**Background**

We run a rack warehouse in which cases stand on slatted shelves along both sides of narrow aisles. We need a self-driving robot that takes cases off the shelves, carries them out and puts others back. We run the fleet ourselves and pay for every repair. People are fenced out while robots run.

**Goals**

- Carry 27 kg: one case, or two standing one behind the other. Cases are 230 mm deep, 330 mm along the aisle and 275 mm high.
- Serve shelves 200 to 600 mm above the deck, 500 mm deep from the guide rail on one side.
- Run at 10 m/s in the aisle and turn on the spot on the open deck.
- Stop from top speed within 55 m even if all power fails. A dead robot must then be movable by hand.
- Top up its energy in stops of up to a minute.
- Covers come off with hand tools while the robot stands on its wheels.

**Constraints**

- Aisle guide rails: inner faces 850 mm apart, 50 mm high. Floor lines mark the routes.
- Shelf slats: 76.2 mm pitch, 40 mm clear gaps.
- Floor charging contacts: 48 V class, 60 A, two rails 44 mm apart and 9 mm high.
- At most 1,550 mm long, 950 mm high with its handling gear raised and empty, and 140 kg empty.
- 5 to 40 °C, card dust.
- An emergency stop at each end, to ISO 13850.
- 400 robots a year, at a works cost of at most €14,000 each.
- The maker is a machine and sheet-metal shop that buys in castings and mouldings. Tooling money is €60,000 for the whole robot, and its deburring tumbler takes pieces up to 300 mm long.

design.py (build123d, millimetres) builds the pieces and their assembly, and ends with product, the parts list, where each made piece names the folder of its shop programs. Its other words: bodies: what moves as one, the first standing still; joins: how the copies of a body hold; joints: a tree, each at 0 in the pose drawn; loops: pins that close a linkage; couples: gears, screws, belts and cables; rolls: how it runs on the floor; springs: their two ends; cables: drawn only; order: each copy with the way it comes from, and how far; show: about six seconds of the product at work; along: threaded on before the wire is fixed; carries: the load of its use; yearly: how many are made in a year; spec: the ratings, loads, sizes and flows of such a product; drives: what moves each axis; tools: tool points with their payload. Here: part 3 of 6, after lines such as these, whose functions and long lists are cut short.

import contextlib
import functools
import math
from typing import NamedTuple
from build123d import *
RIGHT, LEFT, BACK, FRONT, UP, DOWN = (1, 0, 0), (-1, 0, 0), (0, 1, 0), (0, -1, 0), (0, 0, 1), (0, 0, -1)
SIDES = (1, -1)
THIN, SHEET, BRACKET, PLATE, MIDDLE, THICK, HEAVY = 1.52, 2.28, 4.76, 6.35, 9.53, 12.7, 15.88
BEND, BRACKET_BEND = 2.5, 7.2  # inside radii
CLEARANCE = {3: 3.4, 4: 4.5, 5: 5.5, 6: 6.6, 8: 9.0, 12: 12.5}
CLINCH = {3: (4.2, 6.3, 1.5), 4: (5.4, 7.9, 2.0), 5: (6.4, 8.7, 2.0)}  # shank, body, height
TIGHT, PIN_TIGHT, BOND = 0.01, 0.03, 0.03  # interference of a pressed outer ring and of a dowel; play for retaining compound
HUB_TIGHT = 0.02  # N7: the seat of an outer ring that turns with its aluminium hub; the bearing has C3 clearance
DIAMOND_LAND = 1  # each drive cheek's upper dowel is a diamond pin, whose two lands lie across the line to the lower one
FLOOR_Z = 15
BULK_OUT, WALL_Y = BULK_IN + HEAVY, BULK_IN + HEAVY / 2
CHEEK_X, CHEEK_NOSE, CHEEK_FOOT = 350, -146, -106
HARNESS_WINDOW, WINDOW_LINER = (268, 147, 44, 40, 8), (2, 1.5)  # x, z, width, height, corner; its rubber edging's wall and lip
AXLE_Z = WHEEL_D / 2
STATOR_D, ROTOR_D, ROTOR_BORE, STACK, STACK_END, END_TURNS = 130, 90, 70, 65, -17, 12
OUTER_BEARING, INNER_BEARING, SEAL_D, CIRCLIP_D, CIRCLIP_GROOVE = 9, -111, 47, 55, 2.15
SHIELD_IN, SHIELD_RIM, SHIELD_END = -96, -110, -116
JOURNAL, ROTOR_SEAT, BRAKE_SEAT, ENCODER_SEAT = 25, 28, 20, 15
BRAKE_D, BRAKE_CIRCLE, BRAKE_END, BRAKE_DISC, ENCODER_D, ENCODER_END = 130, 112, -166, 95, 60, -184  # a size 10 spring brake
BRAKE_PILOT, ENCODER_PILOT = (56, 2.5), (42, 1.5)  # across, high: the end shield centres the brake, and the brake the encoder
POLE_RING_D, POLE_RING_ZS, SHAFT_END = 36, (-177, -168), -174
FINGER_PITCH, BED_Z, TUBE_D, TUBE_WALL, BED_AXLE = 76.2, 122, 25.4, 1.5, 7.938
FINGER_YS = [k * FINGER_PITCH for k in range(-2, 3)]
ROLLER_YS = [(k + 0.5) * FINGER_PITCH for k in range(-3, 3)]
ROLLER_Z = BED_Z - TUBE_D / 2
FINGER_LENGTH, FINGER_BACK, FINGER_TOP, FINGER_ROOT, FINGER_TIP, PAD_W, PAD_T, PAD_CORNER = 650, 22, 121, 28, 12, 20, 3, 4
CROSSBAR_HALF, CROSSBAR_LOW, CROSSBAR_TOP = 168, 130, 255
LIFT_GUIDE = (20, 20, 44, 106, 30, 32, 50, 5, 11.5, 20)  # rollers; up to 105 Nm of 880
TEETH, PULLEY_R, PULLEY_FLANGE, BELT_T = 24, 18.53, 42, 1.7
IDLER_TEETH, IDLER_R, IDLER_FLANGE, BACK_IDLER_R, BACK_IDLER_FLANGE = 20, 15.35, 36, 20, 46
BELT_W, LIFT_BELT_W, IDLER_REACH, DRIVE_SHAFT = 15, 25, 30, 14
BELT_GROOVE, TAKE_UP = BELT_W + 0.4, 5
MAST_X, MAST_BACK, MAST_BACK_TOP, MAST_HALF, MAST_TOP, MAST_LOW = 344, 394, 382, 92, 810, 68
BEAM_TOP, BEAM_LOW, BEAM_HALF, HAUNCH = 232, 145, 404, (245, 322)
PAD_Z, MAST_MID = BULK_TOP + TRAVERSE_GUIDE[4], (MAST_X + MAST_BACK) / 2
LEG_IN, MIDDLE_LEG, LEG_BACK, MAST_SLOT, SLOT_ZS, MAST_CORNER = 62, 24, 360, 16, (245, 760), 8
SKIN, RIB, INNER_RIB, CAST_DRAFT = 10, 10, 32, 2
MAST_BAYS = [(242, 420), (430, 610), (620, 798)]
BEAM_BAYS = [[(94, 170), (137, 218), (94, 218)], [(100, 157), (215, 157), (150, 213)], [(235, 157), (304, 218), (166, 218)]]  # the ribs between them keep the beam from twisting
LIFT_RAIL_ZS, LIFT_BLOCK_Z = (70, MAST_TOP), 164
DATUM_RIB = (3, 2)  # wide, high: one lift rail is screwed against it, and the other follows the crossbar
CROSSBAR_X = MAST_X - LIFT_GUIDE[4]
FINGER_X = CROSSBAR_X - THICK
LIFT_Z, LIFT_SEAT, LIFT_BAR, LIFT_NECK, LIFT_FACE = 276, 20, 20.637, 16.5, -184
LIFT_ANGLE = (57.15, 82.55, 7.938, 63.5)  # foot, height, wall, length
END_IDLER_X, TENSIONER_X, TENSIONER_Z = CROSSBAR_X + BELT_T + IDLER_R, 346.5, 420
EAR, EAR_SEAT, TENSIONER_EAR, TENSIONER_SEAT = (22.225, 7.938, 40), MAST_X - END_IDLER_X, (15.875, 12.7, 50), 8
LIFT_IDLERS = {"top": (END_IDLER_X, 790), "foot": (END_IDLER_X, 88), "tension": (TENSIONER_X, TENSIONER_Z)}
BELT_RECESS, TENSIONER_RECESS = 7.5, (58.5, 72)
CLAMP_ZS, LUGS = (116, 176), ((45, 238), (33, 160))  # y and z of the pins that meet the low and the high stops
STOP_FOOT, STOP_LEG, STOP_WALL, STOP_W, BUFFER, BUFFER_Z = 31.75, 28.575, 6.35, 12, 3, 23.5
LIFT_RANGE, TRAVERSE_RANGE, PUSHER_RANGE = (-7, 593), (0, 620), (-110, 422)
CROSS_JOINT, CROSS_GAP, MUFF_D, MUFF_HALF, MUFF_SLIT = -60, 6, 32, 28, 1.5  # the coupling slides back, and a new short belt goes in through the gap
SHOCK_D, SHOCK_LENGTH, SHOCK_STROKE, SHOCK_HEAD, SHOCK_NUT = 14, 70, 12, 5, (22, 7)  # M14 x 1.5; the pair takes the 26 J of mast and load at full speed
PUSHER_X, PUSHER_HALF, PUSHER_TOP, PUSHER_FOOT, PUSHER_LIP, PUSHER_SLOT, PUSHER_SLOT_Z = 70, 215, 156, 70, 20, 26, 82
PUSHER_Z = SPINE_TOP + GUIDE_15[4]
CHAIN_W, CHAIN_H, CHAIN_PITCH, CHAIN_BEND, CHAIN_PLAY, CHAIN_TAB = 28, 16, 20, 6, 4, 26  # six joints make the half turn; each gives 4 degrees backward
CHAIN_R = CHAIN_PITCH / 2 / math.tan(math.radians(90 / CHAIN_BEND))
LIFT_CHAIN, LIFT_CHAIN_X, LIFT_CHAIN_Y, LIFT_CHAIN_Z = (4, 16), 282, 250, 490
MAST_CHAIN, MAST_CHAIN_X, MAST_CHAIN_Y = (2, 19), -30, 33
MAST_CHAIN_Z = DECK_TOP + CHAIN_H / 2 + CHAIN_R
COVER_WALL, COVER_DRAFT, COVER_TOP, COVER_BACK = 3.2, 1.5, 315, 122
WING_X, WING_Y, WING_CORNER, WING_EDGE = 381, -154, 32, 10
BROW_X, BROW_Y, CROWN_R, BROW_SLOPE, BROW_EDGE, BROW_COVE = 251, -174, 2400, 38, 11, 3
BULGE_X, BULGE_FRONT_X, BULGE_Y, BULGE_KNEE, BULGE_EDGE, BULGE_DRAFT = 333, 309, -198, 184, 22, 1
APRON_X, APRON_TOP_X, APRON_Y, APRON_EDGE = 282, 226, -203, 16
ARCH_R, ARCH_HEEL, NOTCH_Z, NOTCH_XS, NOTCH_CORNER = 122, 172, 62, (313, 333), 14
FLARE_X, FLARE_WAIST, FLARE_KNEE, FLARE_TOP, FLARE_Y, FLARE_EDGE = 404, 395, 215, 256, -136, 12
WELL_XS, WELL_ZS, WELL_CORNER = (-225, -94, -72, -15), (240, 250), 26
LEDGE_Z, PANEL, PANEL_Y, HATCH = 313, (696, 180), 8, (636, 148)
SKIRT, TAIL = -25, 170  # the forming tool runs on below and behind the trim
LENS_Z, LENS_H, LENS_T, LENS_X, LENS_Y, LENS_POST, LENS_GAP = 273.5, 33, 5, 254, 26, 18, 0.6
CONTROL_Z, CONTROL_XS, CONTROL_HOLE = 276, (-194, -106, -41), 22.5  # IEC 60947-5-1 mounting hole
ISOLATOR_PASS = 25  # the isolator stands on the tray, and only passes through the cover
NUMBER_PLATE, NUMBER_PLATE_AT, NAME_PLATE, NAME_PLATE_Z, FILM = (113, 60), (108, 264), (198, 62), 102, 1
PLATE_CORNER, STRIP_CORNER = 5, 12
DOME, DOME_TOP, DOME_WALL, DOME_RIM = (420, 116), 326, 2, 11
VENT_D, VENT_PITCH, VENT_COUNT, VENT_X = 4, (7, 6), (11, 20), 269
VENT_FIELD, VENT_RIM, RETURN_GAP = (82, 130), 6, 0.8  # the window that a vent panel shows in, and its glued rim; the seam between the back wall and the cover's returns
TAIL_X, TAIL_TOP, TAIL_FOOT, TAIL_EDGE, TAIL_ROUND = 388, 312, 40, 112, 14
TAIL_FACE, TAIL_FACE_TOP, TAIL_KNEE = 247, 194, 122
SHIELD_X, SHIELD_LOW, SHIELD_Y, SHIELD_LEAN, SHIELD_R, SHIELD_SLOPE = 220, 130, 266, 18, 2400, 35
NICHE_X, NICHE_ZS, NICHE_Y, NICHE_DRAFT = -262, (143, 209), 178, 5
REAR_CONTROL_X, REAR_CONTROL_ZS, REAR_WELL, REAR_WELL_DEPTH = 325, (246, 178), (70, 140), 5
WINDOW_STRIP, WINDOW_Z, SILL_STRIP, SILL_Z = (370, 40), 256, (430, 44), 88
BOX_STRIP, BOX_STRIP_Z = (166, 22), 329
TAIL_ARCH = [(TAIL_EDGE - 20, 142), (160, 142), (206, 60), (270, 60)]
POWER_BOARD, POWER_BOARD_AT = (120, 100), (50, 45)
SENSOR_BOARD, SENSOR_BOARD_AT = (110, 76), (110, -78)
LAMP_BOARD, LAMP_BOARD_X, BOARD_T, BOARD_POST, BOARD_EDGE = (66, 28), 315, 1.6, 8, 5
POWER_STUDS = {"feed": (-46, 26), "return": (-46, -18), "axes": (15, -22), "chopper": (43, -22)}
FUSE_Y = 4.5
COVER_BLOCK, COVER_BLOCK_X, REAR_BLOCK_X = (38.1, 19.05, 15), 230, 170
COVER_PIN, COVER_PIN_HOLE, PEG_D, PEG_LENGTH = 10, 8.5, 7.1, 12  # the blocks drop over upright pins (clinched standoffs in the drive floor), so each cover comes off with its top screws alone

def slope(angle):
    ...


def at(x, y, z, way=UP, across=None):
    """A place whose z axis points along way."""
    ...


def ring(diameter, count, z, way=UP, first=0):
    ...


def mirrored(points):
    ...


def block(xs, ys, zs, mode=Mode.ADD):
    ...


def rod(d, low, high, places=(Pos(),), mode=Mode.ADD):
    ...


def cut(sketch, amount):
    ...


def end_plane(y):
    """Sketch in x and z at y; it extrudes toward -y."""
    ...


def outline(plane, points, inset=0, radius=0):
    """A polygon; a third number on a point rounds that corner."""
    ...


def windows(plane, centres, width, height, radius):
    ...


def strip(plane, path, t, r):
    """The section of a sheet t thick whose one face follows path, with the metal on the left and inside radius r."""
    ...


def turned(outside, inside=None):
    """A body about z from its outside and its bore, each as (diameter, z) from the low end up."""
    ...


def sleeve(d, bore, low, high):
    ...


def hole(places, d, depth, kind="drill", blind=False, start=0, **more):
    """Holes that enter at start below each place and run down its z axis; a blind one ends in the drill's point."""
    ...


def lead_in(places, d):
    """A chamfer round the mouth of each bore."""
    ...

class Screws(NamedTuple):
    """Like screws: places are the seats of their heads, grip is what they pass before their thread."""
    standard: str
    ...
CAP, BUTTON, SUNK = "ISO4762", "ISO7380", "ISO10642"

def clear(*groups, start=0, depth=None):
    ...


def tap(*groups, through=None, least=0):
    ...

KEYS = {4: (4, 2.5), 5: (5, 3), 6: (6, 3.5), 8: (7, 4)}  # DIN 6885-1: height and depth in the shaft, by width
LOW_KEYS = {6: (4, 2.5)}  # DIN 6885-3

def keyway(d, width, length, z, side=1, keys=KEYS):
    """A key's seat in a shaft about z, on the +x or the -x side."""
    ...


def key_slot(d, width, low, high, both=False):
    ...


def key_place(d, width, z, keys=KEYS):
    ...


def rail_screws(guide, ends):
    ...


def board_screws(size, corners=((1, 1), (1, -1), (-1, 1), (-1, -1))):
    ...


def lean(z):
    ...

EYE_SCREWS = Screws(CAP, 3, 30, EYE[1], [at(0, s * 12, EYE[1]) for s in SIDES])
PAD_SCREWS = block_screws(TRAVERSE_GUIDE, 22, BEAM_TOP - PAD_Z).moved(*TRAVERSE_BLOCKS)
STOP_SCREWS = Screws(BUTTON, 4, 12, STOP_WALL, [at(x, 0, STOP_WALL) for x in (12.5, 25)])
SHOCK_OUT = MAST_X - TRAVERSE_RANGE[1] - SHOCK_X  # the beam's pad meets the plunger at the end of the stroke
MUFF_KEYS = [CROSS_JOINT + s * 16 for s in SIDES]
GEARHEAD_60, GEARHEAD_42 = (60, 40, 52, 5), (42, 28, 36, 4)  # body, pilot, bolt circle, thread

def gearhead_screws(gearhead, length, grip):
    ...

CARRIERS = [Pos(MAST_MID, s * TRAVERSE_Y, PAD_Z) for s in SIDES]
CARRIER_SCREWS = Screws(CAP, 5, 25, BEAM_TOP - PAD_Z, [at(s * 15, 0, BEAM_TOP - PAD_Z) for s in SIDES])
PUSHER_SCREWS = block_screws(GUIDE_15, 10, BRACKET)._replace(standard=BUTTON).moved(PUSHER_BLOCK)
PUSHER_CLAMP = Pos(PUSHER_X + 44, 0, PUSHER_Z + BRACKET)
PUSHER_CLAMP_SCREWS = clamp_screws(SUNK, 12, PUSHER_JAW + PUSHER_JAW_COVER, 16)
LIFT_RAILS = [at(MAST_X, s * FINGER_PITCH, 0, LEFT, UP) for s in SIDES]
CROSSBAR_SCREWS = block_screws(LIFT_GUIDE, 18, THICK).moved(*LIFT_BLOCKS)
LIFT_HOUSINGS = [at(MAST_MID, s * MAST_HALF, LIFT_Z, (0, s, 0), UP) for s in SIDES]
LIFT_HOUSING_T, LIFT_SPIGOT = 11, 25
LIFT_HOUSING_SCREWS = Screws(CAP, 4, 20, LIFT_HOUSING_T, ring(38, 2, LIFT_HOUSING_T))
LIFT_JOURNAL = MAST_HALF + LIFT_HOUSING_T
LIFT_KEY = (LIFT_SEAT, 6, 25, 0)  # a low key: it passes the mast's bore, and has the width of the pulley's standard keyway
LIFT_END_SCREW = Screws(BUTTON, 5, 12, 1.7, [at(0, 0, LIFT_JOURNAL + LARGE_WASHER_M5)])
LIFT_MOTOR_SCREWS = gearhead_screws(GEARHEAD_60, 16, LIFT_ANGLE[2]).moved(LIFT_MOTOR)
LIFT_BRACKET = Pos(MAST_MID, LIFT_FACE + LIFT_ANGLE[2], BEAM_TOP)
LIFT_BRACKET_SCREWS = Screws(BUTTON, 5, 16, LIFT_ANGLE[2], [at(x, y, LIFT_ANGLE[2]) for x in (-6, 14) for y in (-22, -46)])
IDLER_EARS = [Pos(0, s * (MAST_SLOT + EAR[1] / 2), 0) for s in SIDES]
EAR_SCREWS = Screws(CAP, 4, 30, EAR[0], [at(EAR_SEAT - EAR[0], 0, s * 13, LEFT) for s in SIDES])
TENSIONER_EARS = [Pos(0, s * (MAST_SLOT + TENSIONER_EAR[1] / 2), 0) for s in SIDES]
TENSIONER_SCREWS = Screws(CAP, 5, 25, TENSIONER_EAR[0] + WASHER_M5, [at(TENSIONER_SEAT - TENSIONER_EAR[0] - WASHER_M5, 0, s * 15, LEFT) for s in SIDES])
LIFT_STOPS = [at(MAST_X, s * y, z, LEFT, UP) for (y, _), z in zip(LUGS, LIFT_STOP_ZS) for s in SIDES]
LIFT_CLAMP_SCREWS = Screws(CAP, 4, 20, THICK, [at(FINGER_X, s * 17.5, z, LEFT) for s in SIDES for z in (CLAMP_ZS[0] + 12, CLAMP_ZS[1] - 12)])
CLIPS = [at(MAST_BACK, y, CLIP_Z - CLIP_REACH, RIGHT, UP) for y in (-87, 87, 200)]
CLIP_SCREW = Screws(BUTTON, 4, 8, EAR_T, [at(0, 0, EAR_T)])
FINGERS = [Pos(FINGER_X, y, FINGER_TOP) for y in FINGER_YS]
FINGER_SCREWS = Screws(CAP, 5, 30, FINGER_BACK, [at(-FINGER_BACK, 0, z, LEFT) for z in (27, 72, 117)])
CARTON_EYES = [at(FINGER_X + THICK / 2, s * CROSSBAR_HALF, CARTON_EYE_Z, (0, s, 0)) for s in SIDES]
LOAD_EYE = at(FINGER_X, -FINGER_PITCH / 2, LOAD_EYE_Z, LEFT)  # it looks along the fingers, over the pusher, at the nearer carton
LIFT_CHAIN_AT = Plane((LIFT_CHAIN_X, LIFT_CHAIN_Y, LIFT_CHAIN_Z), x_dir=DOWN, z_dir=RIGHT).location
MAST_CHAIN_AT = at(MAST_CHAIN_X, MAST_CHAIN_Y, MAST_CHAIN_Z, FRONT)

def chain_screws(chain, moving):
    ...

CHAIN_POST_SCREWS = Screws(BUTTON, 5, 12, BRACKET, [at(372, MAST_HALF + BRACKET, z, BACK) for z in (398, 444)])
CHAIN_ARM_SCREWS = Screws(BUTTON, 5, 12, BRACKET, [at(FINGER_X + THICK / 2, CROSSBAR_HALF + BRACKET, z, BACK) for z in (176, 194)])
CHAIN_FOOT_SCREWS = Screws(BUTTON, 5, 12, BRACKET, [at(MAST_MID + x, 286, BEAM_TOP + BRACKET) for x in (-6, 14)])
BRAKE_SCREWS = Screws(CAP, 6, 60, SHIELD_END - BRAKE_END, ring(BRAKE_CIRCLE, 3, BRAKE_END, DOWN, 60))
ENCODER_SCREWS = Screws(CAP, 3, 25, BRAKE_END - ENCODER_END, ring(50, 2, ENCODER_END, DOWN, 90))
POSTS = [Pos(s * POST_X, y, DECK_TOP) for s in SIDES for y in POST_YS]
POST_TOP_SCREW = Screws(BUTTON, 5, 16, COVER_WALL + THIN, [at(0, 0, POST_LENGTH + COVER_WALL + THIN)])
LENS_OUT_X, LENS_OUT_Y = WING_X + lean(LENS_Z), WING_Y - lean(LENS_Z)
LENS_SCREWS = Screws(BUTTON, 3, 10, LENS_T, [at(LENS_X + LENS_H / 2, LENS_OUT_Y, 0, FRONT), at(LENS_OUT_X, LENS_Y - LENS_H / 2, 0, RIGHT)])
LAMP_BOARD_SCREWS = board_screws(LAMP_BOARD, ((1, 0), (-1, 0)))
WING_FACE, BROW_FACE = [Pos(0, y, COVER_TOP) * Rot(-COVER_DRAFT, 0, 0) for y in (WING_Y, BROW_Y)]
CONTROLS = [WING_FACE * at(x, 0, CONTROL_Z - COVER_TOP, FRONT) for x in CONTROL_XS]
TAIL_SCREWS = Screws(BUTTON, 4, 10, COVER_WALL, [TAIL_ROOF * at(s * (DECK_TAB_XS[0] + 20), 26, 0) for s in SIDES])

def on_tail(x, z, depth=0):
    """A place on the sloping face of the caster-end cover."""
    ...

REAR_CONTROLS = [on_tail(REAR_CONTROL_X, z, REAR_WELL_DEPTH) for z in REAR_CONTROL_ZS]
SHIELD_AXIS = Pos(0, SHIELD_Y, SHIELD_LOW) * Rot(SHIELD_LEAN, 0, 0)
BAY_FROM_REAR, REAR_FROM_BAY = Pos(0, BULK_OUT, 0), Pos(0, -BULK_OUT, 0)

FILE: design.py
def make_pusher():
    path = [(PUSHER_X + PUSHER_LIP, PUSHER_TOP), (PUSHER_X, PUSHER_TOP), (PUSHER_X, PUSHER_Z), (PUSHER_X + PUSHER_FOOT, PUSHER_Z)]
    face = Plane.YZ.offset(PUSHER_X - 1)
    with BuildPart() as part:
        extrude(strip(end_plane(0), path, BRACKET, BRACKET_BEND), amount=PUSHER_HALF, both=True)
        cut(windows(face, [(y, PUSHER_TOP) for y in FINGER_YS], PUSHER_SLOT, 2 * (PUSHER_TOP - PUSHER_SLOT_Z), 5), PUSHER_LIP + 2)
        block((PUSHER_X - 1, PUSHER_X + 16), (-10, 10), (PUSHER_Z - 1, PUSHER_Z + 15), Mode.SUBTRACT)  # the belt passes here
        for s in SIDES:
            cut(outline(Plane.XY.offset(PUSHER_Z), [(PUSHER_X + PUSHER_FOOT + 1, s * 62), (PUSHER_X + 30, s * 110), (PUSHER_X + 30, s * (PUSHER_HALF + 1)), (PUSHER_X + PUSHER_FOOT + 1, s * (PUSHER_HALF + 1))]), BRACKET)
        hole([at(PUSHER_X, y, ROLLER_Z, LEFT) for y in ROLLER_YS], TUBE_D + 3.6, BRACKET)
        clear(PUSHER_SCREWS)
        tap(PUSHER_CLAMP_SCREWS.moved(PUSHER_CLAMP), through=BRACKET)
    return part.part


# ---------------------------------------------------------------- mast and arm

MAST_OUTLINE = mirrored([(MIDDLE_LEG, MAST_LOW), (MIDDLE_LEG, BEAM_LOW, MAST_CORNER), (LEG_IN, BEAM_LOW, MAST_CORNER), (LEG_IN, MAST_LOW), (MAST_HALF, MAST_LOW), (MAST_HALF, BEAM_LOW, MAST_CORNER),
                         (HAUNCH[0], BEAM_LOW), (HAUNCH[1], PAD_Z, MAST_CORNER), (BEAM_HALF, PAD_Z), (BEAM_HALF, BEAM_TOP), (MAST_HALF + 14, BEAM_TOP, MAST_CORNER),
                         (MAST_HALF, BEAM_TOP + 14, MAST_CORNER), (MAST_HALF, MAST_TOP)])
MAST_SIDE = [(MAST_X - 5, MAST_LOW - 10), (LEG_BACK, MAST_LOW - 10), (LEG_BACK, BEAM_LOW - 24, 8), (MAST_BACK, BEAM_LOW - 3), (MAST_BACK, BEAM_TOP + 4), (MAST_BACK_TOP, MAST_TOP + 6), (MAST_X - 5, MAST_TOP + 6)]

DATUM_YS = FINGER_PITCH - LIFT_GUIDE[0] / 2 - DATUM_RIB[0], FINGER_PITCH - LIFT_GUIDE[0] / 2


def cast_pocket(points, floor):
    """A drafted pocket in the mast's back; points are its floor's corners."""
    with BuildPart() as pocket:
        extrude(outline(Plane.YZ.offset(floor), points, radius=9), amount=MAST_BACK + 2 - floor, taper=-CAST_DRAFT)
        fillet(pocket.faces().sort_by(Axis.X)[0].edges(), 4)
    return pocket.part


@functools.cache
def mast_pockets():
    """Walls and ribs of nearly one thickness, but thicker beside the belt's slot."""
    low, high, outer = BEAM_LOW + RIB + 2, BEAM_TOP - RIB - 4, MAST_HALF - RIB - 2
    shapes = [[(INNER_RIB + 1, a), (outer, a), (outer, b), (INNER_RIB + 1, b)] for a, b in [(low, high + 10)] + [(a + 1, b - 1) for a, b in MAST_BAYS]]
    pockets = [cast_pocket([(s * y, z) for y, z in shape], MAST_X + SKIN) for shape in shapes + BEAM_BAYS for s in SIDES]
    return pockets + [cast_pocket(mirrored([(INNER_RIB - RIB - 2, low), (INNER_RIB - RIB - 2, high + 10)]), MAST_X + SKIN + 5)]


def make_mast():
    face, (*ends, tensioner) = Plane.YZ.offset(MAST_X), [Pos(x, 0, z) for x, z in LIFT_IDLERS.values()]
    with BuildPart() as part:
        extrude(outline(face, MAST_OUTLINE), amount=MAST_BACK - MAST_X)
        extrude(outline(end_plane(0), MAST_SIDE), amount=BEAM_HALF + 1, both=True, mode=Mode.INTERSECT)
        add(mast_pockets(), mode=Mode.SUBTRACT)
        cut(windows(face, [(0, sum(SLOT_ZS) / 2)], 2 * MAST_SLOT, SLOT_ZS[1] - SLOT_ZS[0], MAST_CORNER), MAST_BACK - MAST_X)
        block((MAST_X, MAST_X + BELT_RECESS), (-MAST_SLOT, MAST_SLOT), (MAST_LOW, MAST_TOP), Mode.SUBTRACT)  # belt groove
        cut(windows(face, [(0, TENSIONER_Z)], *TENSIONER_RECESS, MAST_CORNER), TENSIONER_X + TENSIONER_SEAT - MAST_X)
        block((MAST_X - DATUM_RIB[1], MAST_X), DATUM_YS, (MAST_LOW, MAST_TOP))
        tap(rail_screws(LIFT_GUIDE, LIFT_RAIL_ZS).moved(*LIFT_RAILS), least=SKIN + 2)
        tap(STOP_SCREWS.moved(*LIFT_STOPS))
        tap(EAR_SCREWS.moved(*IDLER_EARS).moved(*ends), TENSIONER_SCREWS.moved(*TENSIONER_EARS).moved(tensioner), CLIP_SCREW.moved(*CLIPS))
        hole(LIFT_HOUSINGS, LIFT_SPIGOT, MAST_HALF - MAST_SLOT, "ream")
        lead_in(LIFT_HOUSINGS, LIFT_SPIGOT)
        tap(LIFT_HOUSING_SCREWS.moved(*LIFT_HOUSINGS), CHAIN_POST_SCREWS, CHAIN_FOOT_SCREWS)
        tap(LIFT_BRACKET_SCREWS.moved(LIFT_BRACKET), through=RIB + 6)
        clear(PAD_SCREWS, CARRIER_SCREWS.moved(*CARRIERS))
        hole(CARRIERS, 6 - PIN_TIGHT, BEAM_TOP - PAD_Z, "ream", start=PAD_Z - BEAM_TOP)
    return part.part


def make_lift_shaft():
    shoulder, neck = LIFT_JOURNAL - 8, LIFT_JOURNAL - 16
    with BuildPart() as part:
        turned([(12, -135, 0.5), (12, -shoulder), (LIFT_NECK, -shoulder), (LIFT_NECK, -neck), (LIFT_BAR, -neck, 0.5), (LIFT_BAR, -15), (LIFT_SEAT - BOND, -15), (LIFT_SEAT - BOND, 16), (LIFT_SEAT - 0.2, 16),
                (LIFT_SEAT - 0.2, neck, 1), (LIFT_NECK, neck), (LIFT_NECK, shoulder), (12, shoulder), (12, LIFT_JOURNAL - 0.5, 0.5)])
        keyway(*LIFT_KEY, keys=LOW_KEYS)
        keyway(12, 4, 20, -122)
        tap(LIFT_END_SCREW)
    return part.part


def make_lift_bearing_housing():
    with BuildPart() as part:
        turned([(LIFT_SPIGOT - 0.04, -3, 0.5), (LIFT_SPIGOT - 0.04, 0), (47, 0), (47, LIFT_HOUSING_T, 0.5)], [(20, -3), (20, LIFT_HOUSING_T - 8), (28 - TIGHT, LIFT_HOUSING_T - 8), (28 - TIGHT, LIFT_HOUSING_T, 0.5)])  # 6001 seat
        clear(LIFT_HOUSING_SCREWS)
    return part.part


def idler_bore():
    """Two 608 seats."""
    h, seat = MAST_SLOT - 0.5, 22 - HUB_TIGHT
    return [(seat, -h, 0.5), (seat, 7 - h), (19, 7 - h), (19, h - 7), (seat, h - 7), (seat, h, 0.5)]


def make_lift_idler():
    """The tensioner, which runs on the belt's back."""
    h, d, lip = MAST_SLOT - 0.5, 2 * BACK_IDLER_R, LIFT_BELT_W / 2 + 0.5
    with BuildPart() as part:
        turned([(BACK_IDLER_FLANGE, -h), (BACK_IDLER_FLANGE, -lip), (d, -lip), (d, lip), (BACK_IDLER_FLANGE, lip), (BACK_IDLER_FLANGE, h)], idler_bore())
    return part.part


def make_idler_ear():
    with BuildPart() as part:
        block((EAR_SEAT - EAR[0], EAR_SEAT), (-EAR[1] / 2, EAR[1] / 2), (-EAR[2] / 2, EAR[2] / 2))
        hole([at(0, EAR[1] / 2, 0, BACK)], 8 - PIN_TIGHT, EAR[1], "ream")
        clear(EAR_SCREWS)
    return part.part


def make_tensioner_ear():
    """Slides up the mast on its slots until the lift belt is taut."""
    (high, wide, long), top = TENSIONER_EAR, TENSIONER_SEAT - TENSIONER_EAR[0]
    with BuildPart() as part:
        block((top, TENSIONER_SEAT), (-wide / 2, wide / 2), (-long / 2, long / 2))
        hole([at(0, wide / 2, 0, BACK)], 8 - PIN_TIGHT, wide, "ream")
        cut(windows(Plane.YZ.offset(top), [(0, place.position.Z) for place in TENSIONER_SCREWS.places], CLEARANCE[5], CLEARANCE[5] + TAKE_UP, CLEARANCE[5] / 2), high)
    return part.part


def make_lift_motor_bracket():
    foot, height, wall, length = LIFT_ANGLE
    with BuildPart() as part:
        block((-length / 2, length / 2), (-foot, 0), (0, wall))
        block((-length / 2, length / 2), (-wall, 0), (0, height))
        hole([at(0, 0, LIFT_Z - BEAM_TOP, BACK)], GEARHEAD_60[1] + 0.05, wall, "bore")
        clear(LIFT_MOTOR_SCREWS.moved(LIFT_BRACKET.inverse()), LIFT_BRACKET_SCREWS)
    return part.part


def make_crossbar():
    face = Plane.YZ.offset(FINGER_X)
    with BuildPart() as part:
        extrude(outline(face, mirrored([(MIDDLE_LEG, CLAMP_ZS[0]), (MIDDLE_LEG, CROSSBAR_LOW, 8), (CROSSBAR_HALF, CROSSBAR_LOW), (CROSSBAR_HALF, CROSSBAR_TOP)])), amount=THICK)
        cut(windows(face, [(s * 122, CROSSBAR_LOW) for s in SIDES], 38, 100, 10), THICK)
        cut(windows(Plane.YZ.offset(CROSSBAR_X - 3), [(0, CROSSBAR_TOP)], 36, 2 * (CROSSBAR_TOP - CLAMP_ZS[1] - 4), 8), 3)  # clears the top idler
        clear(CROSSBAR_SCREWS, LIFT_CLAMP_SCREWS)
        tap(FINGER_SCREWS.moved(*FINGERS), through=THICK)
        hole([at(CROSSBAR_X, s * y, z, RIGHT) for y, z in LUGS for s in SIDES], 8 - PIN_TIGHT, THICK, "ream")
        tap(EYE_SCREWS.moved(*CARTON_EYES), CHAIN_ARM_SCREWS)
        tap(EYE_SCREWS.moved(LOAD_EYE), through=THICK)
    return part.part


def make_finger():
    """Its back, which aims it, is milled square."""
    tip = -FINGER_BACK - FINGER_LENGTH
    with BuildPart() as part:
        extrude(outline(end_plane(THICK / 2), [(0, -FINGER_ROOT, 6), (0, CROSSBAR_TOP - FINGER_TOP), (-FINGER_BACK, CROSSBAR_TOP - FINGER_TOP, 3), (-FINGER_BACK, 0, 8), (tip, 0, 2),
                                               (tip, -FINGER_TIP + 5, 2), (tip + 25, -FINGER_TIP), (-200, -FINGER_ROOT)]), amount=THICK)
        clear(FINGER_SCREWS)
    return part.part


def make_finger_pad():
    with BuildPart() as part:
        extrude(windows(Plane.XY, [(-FINGER_BACK - FINGER_LENGTH / 2 - 4, 0)], FINGER_LENGTH - 12, PAD_W, PAD_CORNER), amount=PAD_T)
    return part.part


def make_chain_post():
    """Holds the fixed end of the lift chain beside the mast."""
    y = LIFT_CHAIN_Y - CHAIN_R - CHAIN_H / 2 - BRACKET
    with BuildPart() as part:
        path = [(LIFT_CHAIN_X - CHAIN_W / 2, y), (MAST_X + 4, y), (MAST_X + 4, MAST_HALF), (MAST_BACK - 10, MAST_HALF)]
        extrude(strip(Plane.XY.offset(386), path, BRACKET, BRACKET_BEND), amount=70)
        clear(CHAIN_POST_SCREWS)
        tap(chain_screws(LIFT_CHAIN, False).moved(LIFT_CHAIN_AT), through=BRACKET)
    return part.part


def make_chain_arm():
    """Carries the moving end of the lift chain round the fixed run."""
    x, y = LIFT_CHAIN_X - CHAIN_W / 2 - 14, LIFT_CHAIN_Y + CHAIN_R - CHAIN_H / 2
    with BuildPart() as part:
        path = [(LIFT_CHAIN_X + CHAIN_W / 2, y), (x, y), (x, CROSSBAR_HALF), (CROSSBAR_X + 2, CROSSBAR_HALF)]
        extrude(strip(Plane.XY.offset(156), path, BRACKET, BRACKET_BEND), amount=46)
        block((x - BRACKET - 1, CROSSBAR_X + 3), (CROSSBAR_HALF - 1, PUSHER_HALF + 15), (0, PUSHER_TOP - LIFT_RANGE[0] + 5), Mode.SUBTRACT)  # it passes over the pusher at any height
        clear(CHAIN_ARM_SCREWS)
        tap(chain_screws(LIFT_CHAIN, True).moved(LIFT_CHAIN_AT), through=BRACKET)
    return part.part


def make_chain_foot():
    """Takes the moving end of the mast chain to the beam."""
    z = MAST_CHAIN_Z + CHAIN_R - CHAIN_H / 2 - BRACKET
    with BuildPart() as part:
        path = [(275, BEAM_TOP), (310, BEAM_TOP), (310, z), (BULK_OUT + MAST_CHAIN_Y + CHAIN_W / 2 + 2, z)]
        extrude(strip(Plane.YZ.offset(MAST_X), path, BRACKET, BRACKET_BEND), amount=MAST_BACK - MAST_X)
        clear(CHAIN_FOOT_SCREWS)
        tap(chain_screws(MAST_CHAIN, True).moved(BAY_FROM_REAR * MAST_CHAIN_AT), through=BRACKET)
    return part.part


# ---------------------------------------------------------------- covers. Each skin is drawn twice: outside, and inset by the wall as the forming tool.

def brow(inset):
    """The crowned upper panel, with the well of the controls let into it; it runs on past the top."""
    (a, b, c, d), (low, step), r, high = WELL_XS, WELL_ZS, WELL_CORNER, COVER_TOP + 60
    foot = Plane(WING_FACE * at(0, inset + 2, -COVER_TOP, FRONT))
    spread = 2 * slope(BROW_SLOPE) - inset * slope(45 - BROW_SLOPE / 2)
    with BuildPart() as part:
        extrude(outline(foot, mirrored([(BROW_X, 140), (BROW_X, high)]), -spread), amount=30, taper=BROW_SLOPE)
        with Locations(BROW_FACE * Pos(0, CROWN_R)):
            Cylinder(CROWN_R - inset, 600, mode=Mode.INTERSECT)
        extrude(outline(foot, [(d, high + 9), (d, step, r), (c, step, r), (b, low, r), (a, low, r), (a, high + 9)], spread), amount=30, taper=-BROW_SLOPE, mode=Mode.SUBTRACT)
        crown = max(part.faces().filter_by(GeomType.CYLINDER), key=lambda f: f.area)
        fillet([e for e in crown.edges() if 160 < e.center().Z < COVER_TOP + 10], BROW_EDGE - inset)
    return part.part


def wings(inset, top):
    with BuildPart() as part:
        with BuildSketch(Plane.XY.offset(SKIRT)):
            with Locations((0, (TAIL + WING_CORNER + WING_Y) / 2)):
                RectangleRounded(2 * (WING_X + lean(SKIRT) - inset), TAIL + WING_CORNER - WING_Y + 2 * (lean(SKIRT) - inset), WING_CORNER + lean(SKIRT) - inset)
        extrude(amount=top - SKIRT, taper=COVER_DRAFT)
    return part.part


def crest(inset):
    """Wings and brow under one rounded top edge."""
    with BuildPart() as part:
        add(wings(inset, COVER_TOP + 70))
        add(brow(inset))
        fillet([e for e in part.edges(Select.NEW) if 160 < e.center().Z < COVER_TOP + 10], BROW_COVE + inset)
        split(bisect_by=Plane.XY.offset(COVER_TOP - inset), keep=Keep.BOTTOM)
        fillet(part.edges().group_by(Axis.Z)[-1], WING_EDGE - inset)
    return part.part


def bulge_side(front, back):
    return [(front - (BULGE_KNEE - SKIRT) * slope(BULGE_DRAFT), SKIRT), (back, SKIRT), (back, BULGE_KNEE + back - front), (front, BULGE_KNEE)]


def bulge(inset):
    run = (BULGE_X - BULGE_FRONT_X) / (WING_Y - BULGE_Y)
    plan = mirrored([(BULGE_FRONT_X - 30 * run, BULGE_Y - 30), (BULGE_X + 60 * run, WING_Y + 60)])
    with BuildPart() as part:
        extrude(outline(Plane.YZ, bulge_side(BULGE_Y, -120), inset), amount=400, both=True)
        extrude(outline(Plane.XY.offset(SKIRT), plan, inset), amount=320, taper=BULGE_DRAFT, mode=Mode.INTERSECT)
        fillet([e for e in part.edges() if e.center().Y < -130 and e.center().Z > 0], BULGE_EDGE - inset)
    return part.part


def apron(inset):
    """The raised middle of the bulge, which narrows up the slope into the brow."""
    side = bulge_side(APRON_Y, -140)
    front = mirrored([(APRON_X + 2, SKIRT - 5), (APRON_X, BULGE_KNEE + 4, 40), (APRON_TOP_X, BULGE_KNEE + 72)])
    with BuildPart() as part:
        extrude(outline(Plane.YZ, [*side[:3], (*side[3], BULGE_EDGE)], inset), amount=400, both=True)
        extrude(outline(end_plane(-100), front, inset), amount=150, mode=Mode.INTERSECT)
        fillet([e for e in part.edges() if e.center().Y < -150 and e.center().Z > 0 and abs(e.center().X) > 200 and abs(e.tangent_at(0.5).Y) < 0.9], APRON_EDGE - inset)
    return part.part


def flares(inset):
    """The swellings over the wheels."""
    foot = FLARE_X + (FLARE_X - FLARE_WAIST) * (NOTCH_Z - SKIRT) / (FLARE_KNEE - NOTCH_Z)
    front = mirrored([(foot, SKIRT), (FLARE_WAIST, FLARE_KNEE), (2 * WING_X - FLARE_WAIST, 2 * FLARE_TOP - FLARE_KNEE)])
    with BuildPart() as part:
        extrude(outline(end_plane(TAIL), front, inset), amount=400)
        extrude(outline(Plane.YZ, [(FLARE_Y - 4, SKIRT), (TAIL + 20, SKIRT), (TAIL + 20, COVER_TOP), (FLARE_Y + 10, COVER_TOP)], inset), amount=450, both=True, mode=Mode.INTERSECT)
        fillet([e for e in part.edges() if 0 < e.center().Z < 280 and abs(e.center().X) > 300 and e.center().Y < 100], FLARE_EDGE - inset)
    return part.part


@functools.cache
def drive_skin(inset):
    with BuildPart() as part:
        add(wings(inset, COVER_TOP - 20))
        add(bulge(inset))
        fillet([e for e in part.edges(Select.NEW) if e.center().Z > 0], 10 + inset)
        add(crest(inset))
        add(apron(inset))
        add(flares(inset))
        ledge = windows(Plane.XY.offset(LEDGE_Z - inset), [(0, PANEL_Y)], PANEL[0] + 2 + inset / 4, PANEL[1] + 2 + inset / 4, 4 + inset / 8)
        extrude(ledge, amount=3, taper=-75, mode=Mode.SUBTRACT)
    return part.part


def notch(s):
    """Room for a guide roller, seen from the front."""
    return [(s * (NOTCH_XS[0] - 6), 0), (s * NOTCH_XS[1], NOTCH_Z, 10), (s * (FLARE_X + 1), NOTCH_Z, NOTCH_CORNER), (s * (FLARE_X + 1), NOTCH_Z + 20), (s * 430, NOTCH_Z + 20), (s * 430, 0)]


def arch():
    """The wheel's opening, seen from the side."""
    with BuildSketch(Plane.YZ) as sketch:
        with Locations((0, AXLE_Z)):
            Circle(ARCH_R)
        Polygon((-ARCH_R, 0), (COVER_BACK + 20, 0), (COVER_BACK + 20, ARCH_HEEL), (0, ARCH_HEEL), (-ARCH_R, AXLE_Z), align=None)
    return sketch.sketch


def lens_window(plane, end, way, gap):
    """A band at the lens's height with a round end, running on round the corner."""
    return windows(plane, [(end + way * (125 - gap), 0)], 250, LENS_H + 2 * gap, LENS_H / 2 + gap)


def make_drive_cover():
    with BuildPart() as part:
        add(drive_skin(0))
        add(drive_skin(COVER_WALL), mode=Mode.SUBTRACT)
        split(bisect_by=Plane.XY.offset(FLOOR_Z))
        split(bisect_by=end_plane(COVER_BACK))
        extrude(arch(), amount=FLARE_X + 20, both=True, mode=Mode.SUBTRACT)
        cut(windows(Plane.XY.offset(LEDGE_Z - 10), [(0, PANEL_Y)], *HATCH, 12), 20)
        for s in SIDES:
            cut(outline(end_plane(0), notch(s)), 250)
            cut(lens_window(Plane(Pos(0, -110, LENS_Z) * Rot(90, 0, 0)), s * LENS_X, s, LENS_GAP), 60)
            cut(lens_window(Plane.YZ.offset(s * 375 - 20).shift_origin((s * 375 - 20, 0, LENS_Z)), LENS_Y, -1, LENS_GAP), 40)
        hole(CONTROLS[::2], CONTROL_HOLE, COVER_WALL + 1, start=-0.5)
        hole(CONTROLS[1:2], ISOLATOR_PASS, COVER_WALL + 1, start=-0.5)
        hole(POST_TOP_SCREW.moved(*POSTS).places, 8, COVER_WALL, start=THIN)  # wide, so that the cover can grow with heat
    return part.part


def make_cover_return():
    """Closes the cover's back beside the back wall. It is glued in, because the formed cover could not leave its tool with it."""
    with BuildPart() as part:
        block((CHEEK_X + RETURN_GAP, FLARE_X + 10), (COVER_BACK - COVER_WALL, COVER_BACK), (ARCH_HEEL, COVER_TOP))
        add(drive_skin(COVER_WALL), mode=Mode.INTERSECT)
    return part.part


@functools.cache
def tail_skin(inset):
    """The caster-end cover is drawn off its tool toward +y."""
    start, low = TAIL_EDGE - 30, TAIL_FOOT - 40
    rise = lambda y: (TAIL_EDGE - y) * slope(COVER_DRAFT)
    with BuildPart() as shield:
        foot = Plane(on_tail(0, (SHIELD_LOW + TAIL_TOP - 18) / 2, 6 + inset))
        spread = 2 * (6 * slope(SHIELD_SLOPE) - inset * slope(45 - SHIELD_SLOPE / 2))
        extrude(windows(foot, [(0, 0)], 2 * SHIELD_X + spread, TAIL_TOP - 18 - SHIELD_LOW + spread, 30 + spread / 2), amount=40, taper=SHIELD_SLOPE)
        with Locations(SHIELD_AXIS * Pos(0, -SHIELD_R)):
            Cylinder(SHIELD_R - inset, 600, mode=Mode.INTERSECT)
        fillet(shield.faces().filter_by(GeomType.CYLINDER).sort_by(SortBy.AREA)[-1].edges(), 8 - inset)
    with BuildPart() as niche:
        grow = 2 * inset * slope(45 - NICHE_DRAFT / 2)
        extrude(windows(Plane(at(NICHE_X - 100, NICHE_Y - inset, sum(NICHE_ZS) / 2, BACK)), [(0, 0)], 200 + grow, NICHE_ZS[1] - NICHE_ZS[0] + grow, 12 + grow / 2), amount=100, taper=-NICHE_DRAFT)
        fillet(niche.faces().sort_by(Axis.Y)[0].edges(), 5 + inset)
    with BuildPart() as part:
        side = [(start, low), (TAIL_FACE, low + 8), (TAIL_FACE, TAIL_KNEE), (TAIL_FACE_TOP, TAIL_TOP + rise(TAIL_FACE_TOP)), (start, TAIL_TOP + rise(start))]
        extrude(outline(Plane.YZ, side, inset), amount=TAIL_X + 10, both=True)
        extrude(outline(Plane.XY, mirrored([(TAIL_X + rise(start - 9), start - 9), (TAIL_X + rise(300), 300)]), inset), amount=400, mode=Mode.INTERSECT)
        fillet([e for e in part.edges() if e.center().Y > start + 10 and e.center().Z > low + 10], TAIL_ROUND - inset)
        add(shield.part)
        plain = part.part
        add(niche.part, mode=Mode.SUBTRACT)
        fillet([e for e in part.edges(Select.NEW) if plain.shell().distance_to(e.center()) < 0.01], 7 - inset)
        well = on_tail(REAR_CONTROL_X, sum(REAR_CONTROL_ZS) / 2, REAR_WELL_DEPTH + inset)
        extrude(windows(Plane(well), [(0, 0)], REAR_WELL[0] + inset, REAR_WELL[1] + inset, (REAR_WELL[0] + inset) / 2), amount=REAR_WELL_DEPTH + 1, taper=-45, mode=Mode.SUBTRACT)
    return part.part


def tail_notch(s):
    return [(s * 285, TAIL_FOOT - 10), (s * 312, TAIL_ARCH[-1][1], 10), (s * 420, TAIL_ARCH[-1][1]), (s * 420, TAIL_FOOT - 10)]


def tail_arch(s):
    """The opening in which a caster swings."""
    return outline(Plane.YZ.offset(s * TAIL_X), [TAIL_ARCH[0], (*TAIL_ARCH[1], 12), (TAIL_ARCH[2][0] + 28, 10), (TAIL_ARCH[0][0], 10)])


def make_rear_cover():
    with BuildPart() as part:
        add(tail_skin(0))
        add(tail_skin(COVER_WALL), mode=Mode.SUBTRACT)
        split(bisect_by=Plane.XY.offset(TAIL_FOOT))
        split(bisect_by=end_plane(TAIL_EDGE), keep=Keep.BOTTOM)
        for s in SIDES:
            cut(outline(end_plane(300), tail_notch(s)), 200)
            extrude(tail_arch(s), amount=12, both=True, mode=Mode.SUBTRACT)
        hole(REAR_CONTROLS, CONTROL_HOLE, COVER_WALL + 1, start=-0.5)
        hole(TAIL_SCREWS.places, 5.5, COVER_WALL + 1, start=-0.5)
    return part.part


def dome_skin(inset):
    with BuildPart() as part:
        extrude(windows(Plane.XY.offset(LEDGE_Z - inset), [(0, PANEL_Y)], DOME[0] - inset, DOME[1] - inset, 40 - inset / 2), amount=DOME_TOP - LEDGE_Z, taper=60)
        fillet(part.faces().sort_by(Axis.Z)[-1].edges(), 20 - inset)
        block((-DOME[0] / 2 - DOME_RIM, DOME[0] / 2 + DOME_RIM), (PANEL_Y - DOME[1] / 2 - DOME_RIM, PANEL_Y + DOME[1] / 2 + DOME_RIM), (LEDGE_Z - 10, LEDGE_Z - inset))
    return part.part


def make_radio_dome():
    with BuildPart() as part:
        add(dome_skin(0))
        add(dome_skin(DOME_WALL), mode=Mode.SUBTRACT)
    return part.part


def make_vent_panel():
    (columns, rows), (across, along) = VENT_COUNT, VENT_PITCH
    vents = [((i - columns / 2 + 0.25 + j % 2 / 2) * across, (j - (rows - 1) / 2) * along, 0) for i in range(columns) for j in range(rows)]
    with BuildPart() as part:
        extrude(windows(Plane.XY, [(0, 0)], *[size + 2 * VENT_RIM for size in VENT_FIELD], 10), amount=THIN)
        add([Solid.make_cylinder(VENT_D / 2, THIN, Plane(vent)) for vent in vents], mode=Mode.SUBTRACT, clean=False)
    return part.part


def make_top_panel():
    with BuildPart() as part:
        with BuildSketch(Plane.XY.offset(LEDGE_Z)):
            with Locations((0, PANEL_Y)):
                Rectangle(*PANEL)
                Rectangle(DOME[0] + 2, DOME[1] + 2, mode=Mode.SUBTRACT)
        extrude(amount=THIN)
        cut(windows(Plane.XY.offset(LEDGE_Z), [(s * VENT_X, PANEL_Y) for s in SIDES], *VENT_FIELD, 4), THIN)
        clear(POST_TOP_SCREW.moved(*POSTS), depth=THIN)
    return part.part

def make_lens():
    with BuildPart() as part:
        path = [(LENS_X, LENS_OUT_Y), (LENS_OUT_X, LENS_OUT_Y), (LENS_OUT_X, LENS_Y)]
        extrude(strip(Plane.XY, path, LENS_T, WING_CORNER + 1 - LENS_T), amount=LENS_H / 2 + 1, both=True)
        extrude(lens_window(end_plane(LENS_Y + 1), LENS_X, 1, 0), amount=250, mode=Mode.INTERSECT)
        extrude(lens_window(Plane.YZ.offset(LENS_X - 1), LENS_Y, -1, 0), amount=250, mode=Mode.INTERSECT)
        clear(LENS_SCREWS)
    return part.part


def flat_plate(size, radius):
    with BuildPart() as part:
        with BuildSketch():
            RectangleRounded(*size, radius)
        extrude(amount=FILM)
    return part.part


def curved_plate(size, radius, crown):
    """A plate that lies on a crowned panel; z is out of the panel."""
    with BuildPart() as part:
        with BuildSketch(Plane.XY.offset(-30)):
            RectangleRounded(*size, radius)
        extrude(amount=40)
        rod(2 * (crown + FILM), -size[1], size[1], [at(0, 0, -crown, BACK, DOWN)], Mode.INTERSECT)
        rod(2 * crown, -size[1], size[1], [at(0, 0, -crown, BACK, DOWN)], Mode.SUBTRACT)
    return part.part


def make_number_plate():
    return curved_plate(NUMBER_PLATE, PLATE_CORNER, CROWN_R)


def make_name_plate():
    return flat_plate(NAME_PLATE, PLATE_CORNER)


def make_rear_number_plate():
    return flat_plate((100, 54), PLATE_CORNER)


def make_window_strip():
    return curved_plate(WINDOW_STRIP, STRIP_CORNER, SHIELD_R)


def make_sill_strip():
    return flat_plate(SILL_STRIP, STRIP_CORNER)


def make_box_strip():
    return flat_plate(BOX_STRIP, PLATE_CORNER)


def make_cover_block():
    with BuildPart() as part:
        Box(*COVER_BLOCK, align=(Align.CENTER, Align.CENTER, Align.MIN))
        hole([at(0, 0, 0, DOWN)], COVER_PIN_HOLE, COVER_BLOCK[2])  # wide, so that the cover can grow with heat
        lead_in([at(0, 0, 0, DOWN)], COVER_PIN_HOLE)
    return part.part


# ---------------------------------------------------------------- circuit boards

def board(size, screws, pegs=()):
    with BuildPart() as part:
        Box(*size, BOARD_T, align=(Align.CENTER, Align.CENTER, Align.MIN))
        hole(screws.places, 3.2, BOARD_T)
        if pegs:
            hole(pegs, 2.4, BOARD_T, "peg")
    return part.part


def make_power_board():
    return board(POWER_BOARD, board_screws(POWER_BOARD), [Pos(POWER_STUDS["chopper"][0], FUSE_Y, BOARD_T)])


def make_sensor_board():
    return board(SENSOR_BOARD, board_screws(SENSOR_BOARD))


def make_lamp_board():
    return board(LAMP_BOARD, LAMP_BOARD_SCREWS)


# ---------------------------------------------------------------- standard parts

CAP_HEADS = {3: (5.5, 2.5), 4: (7, 3), 5: (8.5, 4), 6: (10, 5), 8: (13, 6), 12: (18, 10)}  # across, key
BUTTON_HEADS = {3: (5.7, 1.65, 2), 4: (7.6, 2.2, 2.5), 5: (9.5, 2.75, 3), 6: (10.5, 3.3, 4)}  # across, high, key
BEARINGS = {"608": (8, 22, 7), "6001": (12, 28, 8), "6002": (15, 32, 9), "6003": (17, 35, 10), "6205": (25, 52, 15)}


def hexagon(across_flats, low, high, mode=Mode.ADD):
    with BuildSketch(Plane.XY.offset(low)) as sketch:
        RegularPolygon(across_flats / 2, 6, major_radius=False)
    extrude(sketch.sketch, amount=high - low, mode=mode)


def make_screw(standard, d, length):
    tip = (d, -length, 0.1 * d)
    with BuildPart() as part:
        if standard == CAP:
            (across, key), top = CAP_HEADS[d], d
            turned([tip, (d, 0), (across, 0), (across, top, 0.1 * d)])
        elif standard == BUTTON:
            across, top, key = BUTTON_HEADS[d]
            turned([tip, (d, 0), (across, 0), (across, 0.15 * top), (0.9 * across, 0.4 * top), (0.43 * across + 0.3, top)])
        else:
            top, key = 0, CAP_HEADS[d][1] - 1
            turned([tip, (d, -0.62 * d), (2.24 * d, 0)])
        hexagon(key, top - (0.55 if standard == CAP else 0.35) * d, top, Mode.SUBTRACT)
    return part.part


def make_set_screw():
    with BuildPart() as part:
        turned([(4, -8, 0.4), (4, 0)])
        hexagon(2, -2.5, 0, Mode.SUBTRACT)
    return part.part


def make_nut(d, across_flats, hexagon_height, height):
    with BuildPart() as part:
        hexagon(across_flats, 0, hexagon_height)
        if height > hexagon_height:
            turned([(across_flats - 1.1, hexagon_height), (across_flats - 1.1, height, 1.2)])
        rod(d, 0, height, mode=Mode.SUBTRACT)
    return part.part


def make_ring(d, bore, t):
    with BuildPart() as part:
        sleeve(d, bore, 0, t)
    return part.part


def make_clinch_nut(d):
    shank, body, height = CLINCH[d]
    with BuildPart() as part:
        turned([(shank, -0.9), (shank, 0), (body, 0), (body, height)], [(d, -0.9), (d, height)])
    return part.part


def make_pin(d, length):
    with BuildPart() as part:
        turned([(d, 0, d / 10), (d, length, d / 10)])
    return part.part


def make_diamond_pin(d, length):
    """The half that stands out is relieved to two lands, as in DIN 6321 C."""
    waist = DIAMOND_LAND / 2 + d / 2 * slope(30)
    relief = mirrored([(d / 2, DIAMOND_LAND / 2), (d / 2, d)]) + [(0, waist)]
    with BuildPart() as part:
        add(make_pin(d, length))
        for turn in (0, 180):
            cut(outline(Plane(Pos(0, 0, length / 2) * Rot(0, 0, turn)), relief), length / 2)
    return part.part


def make_key(width, length, keys=KEYS):
    with BuildPart() as part:
        extrude(windows(Plane.XY, [(0, 0)], length, width, width / 2), amount=keys[width][0])
    return part.part


def make_square_key(width, length):
    with BuildPart() as part:
        block((-length / 2, length / 2), (-width / 2, width / 2), (0, KEYS[width][0]))
    return part.part


def make_o_ring(bore, cord):
    with BuildPart() as part:
        Torus((bore + cord) / 2, cord / 2)
    return part.part


def make_buffer():
    with BuildPart() as part:
        turned([(8.4, -BUFFER), (10, 0)])
    return part.part


def make_inner_ring(name):
    bore, d, width = BEARINGS[name]
    return make_ring(bore + 0.32 * (d - bore), bore, width)


def make_outer_ring(name):
    bore, d, width = BEARINGS[name]
    race, rim = bore + 0.32 * (d - bore) + 0.08, d - 0.32 * (d - bore)
    with BuildPart() as part:
        turned([(d, 0), (d, width)], [(rim, 0), (rim, 0.3), (race, 0.3), (race, width - 0.3), (rim, width - 0.3), (rim, width)])
    return part.part


def make_circlip():
    with BuildPart() as part:
        sleeve(CIRCLIP_D, 47, 0, 2)
        block((20, 30), (-5, 5), (0, 2), Mode.SUBTRACT)
    return part.part


def make_lip_seal():
    with BuildPart() as part:
        # the lip as it lies on its sleeve; free, it is a millimetre smaller
        turned([(SEAL_D, 0), (SEAL_D, 7)], [(44, 0), (44, 5.5), (35, 5.5), (35, 1.5), (32, 1.5), (32, 2.5), (33.5, 7)])
    return part.part


def make_grommet(d):
    with BuildPart() as part:
        turned([(d + 3, -2, 1), (d + 3, 0), (d, 0), (d, SHEET), (d + 3, SHEET), (d + 3, SHEET + 2, 1)], [(d - 6, -2, 1), (d - 6, SHEET + 2, 1)])
    return part.part


def make_window_liner():
    (width, height, corner), (wall, lip) = HARNESS_WINDOW[2:], WINDOW_LINER
    ring_of = lambda z, grow: windows(Plane.XY.offset(z), [(0, 0)], width + 2 * grow, height + 2 * grow, corner + grow)
    with BuildPart() as part:
        extrude(ring_of(0, 0), amount=HEAVY)
        for z in (-lip, HEAVY):
            extrude(ring_of(z, lip), amount=lip)
        cut(ring_of(-lip, -wall), HEAVY + 2 * lip)
    return part.part



def make_stator():
    low, coil = STACK_END - STACK, STATOR_D - 8
    with BuildPart() as part:
        turned([(coil, low - END_TURNS, 3), (coil, low), (STATOR_D - 0.04, low), (STATOR_D - 0.04, STACK_END), (coil, STACK_END), (coil, STACK_END + END_TURNS, 3)],
               [(ROTOR_D + 4, low - END_TURNS, 3), (ROTOR_D + 4, low), (ROTOR_D + 1, low), (ROTOR_D + 1, STACK_END), (ROTOR_D + 4, STACK_END), (ROTOR_D + 4, STACK_END + END_TURNS, 3)])
    return part.part


def make_rotor():
    with BuildPart() as part:
        sleeve(ROTOR_D, ROTOR_BORE, STACK_END - STACK, STACK_END)
    return part.part


def make_brake():
    (front, deep), (back, shallow) = BRAKE_PILOT, ENCODER_PILOT
    with BuildPart() as part:
        turned([(BRAKE_D, BRAKE_END, 1), (BRAKE_D, SHIELD_END)],
               [(back, BRAKE_END, 0.3), (back, BRAKE_END + shallow + 0.5), (24, BRAKE_END + shallow + 0.5), (24, -141.2), (41, -141.2), (41, -129.2), (BRAKE_DISC + 1, -129.2), (BRAKE_DISC + 1, -119.8),
                (41, -119.8), (41, SHIELD_END - deep - 0.3), (front, SHIELD_END - deep - 0.3), (front, SHIELD_END, 0.3)])
        clear(BRAKE_SCREWS)
        tap(ENCODER_SCREWS)
    return part.part


def make_brake_disc():
    with BuildPart() as part:
        turned([(40, -141), (40, -129), (BRAKE_DISC, -129), (BRAKE_DISC, -120), (40, -120), (40, -119)], [(BRAKE_SEAT, -141), (BRAKE_SEAT, -119)])
        key_slot(BRAKE_SEAT, 6, -141, -119)
    return part.part


def make_encoder():
    """An open cup: it draws off over the ring, and the ring then comes off ahead of the brake."""
    pilot, nose, room = ENCODER_PILOT[0] - 0.04, BRAKE_END + ENCODER_PILOT[1], POLE_RING_D + 1
    with BuildPart() as part:
        turned([(ENCODER_D, ENCODER_END, 1), (ENCODER_D, BRAKE_END), (pilot, BRAKE_END), (pilot, nose, 0.3)], [(0, ENCODER_END), (0, ENCODER_END + 2), (room, ENCODER_END + 2), (room, nose, 0.5)])
        clear(ENCODER_SCREWS)
    return part.part


def make_encoder_ring():
    """One screw draws it against the shaft's shoulder."""
    low, high = POLE_RING_ZS
    with BuildPart() as part:
        turned([(POLE_RING_D, low, 0.5), (POLE_RING_D, high)], [(CLEARANCE[5], low), (CLEARANCE[5], SHAFT_END - 0.3), (ENCODER_SEAT, SHAFT_END - 0.3), (ENCODER_SEAT, high, 0.3)])
    return part.part


class Gearmotor(NamedTuple):
    """A servo with a planetary gearhead, behind the face z = 0; its connector stands at an angle round the axis."""
    gearhead: tuple
    gears: float
    length: float
    shaft: float
    connector: float


LIFT_GEARMOTOR, TRAVERSE_GEARMOTOR = Gearmotor(GEARHEAD_60, 68, 206, 40, 0), Gearmotor(GEARHEAD_60, 55, 185, 35, 90)
PUSHER_GEARMOTOR = Gearmotor(GEARHEAD_42, 52, 152, 32, 0)
CONNECTOR = (14, 20, 32)  # high, wide, long


def connector(motor):
    """The middle of the connector's outer face, looking out from the axis."""
    return Rot(0, 0, motor.connector) * at(motor.gearhead[0] / 2 + CONNECTOR[0], 0, CONNECTOR[2] / 2 + 2 - motor.length, RIGHT, UP)


def make_gearmotor(motor):
    d, pilot = motor.gearhead[:2]
    with BuildPart() as part:
        turned([(d - 4, -motor.length, 2), (d - 4, -motor.gears), (d, -motor.gears), (d, 0, 0.5), (pilot, 0), (pilot, 2)])
        extrude(windows(Plane.XY.offset(-motor.gears), [(0, 0)], d, d, 5), amount=-d / 2)
        with Locations(connector(motor) * Pos(0, 0, -CONNECTOR[0] / 2 - 3)):
            Box(CONNECTOR[2], CONNECTOR[1], CONNECTOR[0] + 6)
        rod(17.1, -2, 2, mode=Mode.SUBTRACT)
        rod(21, -20, -2, mode=Mode.SUBTRACT)
        tap(gearhead_screws(motor.gearhead, 8, 0))
    return part.part


def make_output_shaft(motor):
    with BuildPart() as part:
        turned([(20.9, -19.9), (20.9, -2.1), (17, -2.1), (17, 3), (DRIVE_SHAFT, 3), (DRIVE_SHAFT, motor.shaft, 0.5)])
        extrude(windows(Plane(key_place(DRIVE_SHAFT, 5, motor.shaft - 12)), [(0, 0)], 20, 5, 2.5), amount=KEYS[5][0])
    return part.part


SET_SCREW = at(0, DRIVE_SHAFT / 2 + 8, 0, BACK)


def toothed(r, teeth, flange, low, high, rim=2):
    """The teeth of a pulley from low to high, with a flange beyond each end."""
    rod(2 * r, low, high)
    rod(3.3, low, high, ring(2 * r - 1, teeth, 0), Mode.SUBTRACT)
    rod(flange, high, high + rim)
    rod(flange, low - rim, low)


def make_pulley(width, bore, hub, flange=PULLEY_FLANGE, key_width=5):
    h = width / 2 + 0.5
    with BuildPart() as part:
        toothed(PULLEY_R, TEETH, flange, -h, h)
        if hub:
            rod(28, h + 2, h + 2 + hub)
            rod(4, -10, 5, [SET_SCREW], Mode.SUBTRACT)
        rod(bore, -h - 2, h + 2 + hub, mode=Mode.SUBTRACT)
        key_slot(bore, key_width, -h - 2, h + 2 + hub)
    return part.part


def make_toothed_idler():
    lip, bore = LIFT_BELT_W / 2 + 0.5, idler_bore()
    with BuildPart() as part:
        toothed(IDLER_R, IDLER_TEETH, IDLER_FLANGE, -lip, lip, bore[-1][1] - lip)
        revolve(outline(Plane.XZ, [(0, bore[0][1]), *[(d / 2, z) for d, z, *_ in bore], (0, bore[-1][1])]), Axis.Z, mode=Mode.SUBTRACT)
    return part.part


def make_idler_stud():
    with BuildPart() as part:
        turned([(16, 0), (16, IDLER_REACH - 10.2), (12, IDLER_REACH - 10.2), (12, IDLER_REACH + 7.2), (16, IDLER_REACH + 7.2), (16, IDLER_REACH + 10, 0.5)])
        rod(8, 0, 15, mode=Mode.SUBTRACT)
    return part.part


def make_idler_wheel():
    low, high = IDLER_REACH - 10, IDLER_REACH + 10
    with BuildPart() as part:
        toothed(IDLER_R, IDLER_TEETH, IDLER_FLANGE, low + 2, high - 2)
        rod(12.1, low, high, mode=Mode.SUBTRACT)
        rod(17, high - 3, high, mode=Mode.SUBTRACT)
    return part.part


COUPLING_SCREWS = [Pos(0, -1, -120) * SET_SCREW, Pos(0, 0, -156) * SET_SCREW]


def make_coupling():
    """A jaw coupling, whose claws hold the load if the spider fails; its collar bears on the lift shaft's bearing."""
    nose, heel = -LIFT_JOURNAL, LIFT_FACE + 18
    middle = (nose + heel) / 2 - 3
    spider = [(40, middle - 8), (38, middle - 8), (38, middle + 8), (40, middle + 8)]
    with BuildPart() as part:
        turned([(40, heel, 1), *spider, (40, nose - 6, 1), (17, nose - 6), (17, nose)],
               [(DRIVE_SHAFT, heel), (DRIVE_SHAFT, -143), (28, -143), (28, -136), (12, -136), (12, nose)])
        key_slot(DRIVE_SHAFT, 5, heel, -143)
        key_slot(12, 4, -136, nose)
        rod(4, -10, 8, COUPLING_SCREWS, Mode.SUBTRACT)
    return part.part


MUFF_SCREWS = Screws(CAP, 4, 12, 4 + MUFF_SLIT / 2, [at(-11, 4, z + k * 6, BACK) for z in MUFF_KEYS for k in SIDES])


def make_rigid_coupling():
    """Slit along one side; two screws draw it shut on each shaft."""
    low, high = CROSS_JOINT - MUFF_HALF, CROSS_JOINT + MUFF_HALF
    with BuildPart() as part:
        turned([(MUFF_D, low, 1), (MUFF_D, high, 1)], [(DRIVE_SHAFT, low, 0.5), (DRIVE_SHAFT, high, 0.5)])
        key_slot(DRIVE_SHAFT, 5, low, high)
        block((-MUFF_D, 0), (-MUFF_SLIT / 2, MUFF_SLIT / 2), (low, high), Mode.SUBTRACT)
        rod(7.4, 0, MUFF_D, MUFF_SCREWS.places, Mode.SUBTRACT)
        clear(MUFF_SCREWS)
        tap(MUFF_SCREWS, through=MUFF_D / 2)
    return part.part


def make_shock_absorber():
    head = SHOCK_OUT - SHOCK_HEAD
    nose = head - SHOCK_STROKE
    with BuildPart() as part:
        turned([(SHOCK_D, nose - SHOCK_LENGTH, 1), (SHOCK_D, nose, 1), (5, nose), (5, head), (12, head), (12, SHOCK_OUT, 1)])
    return part.part
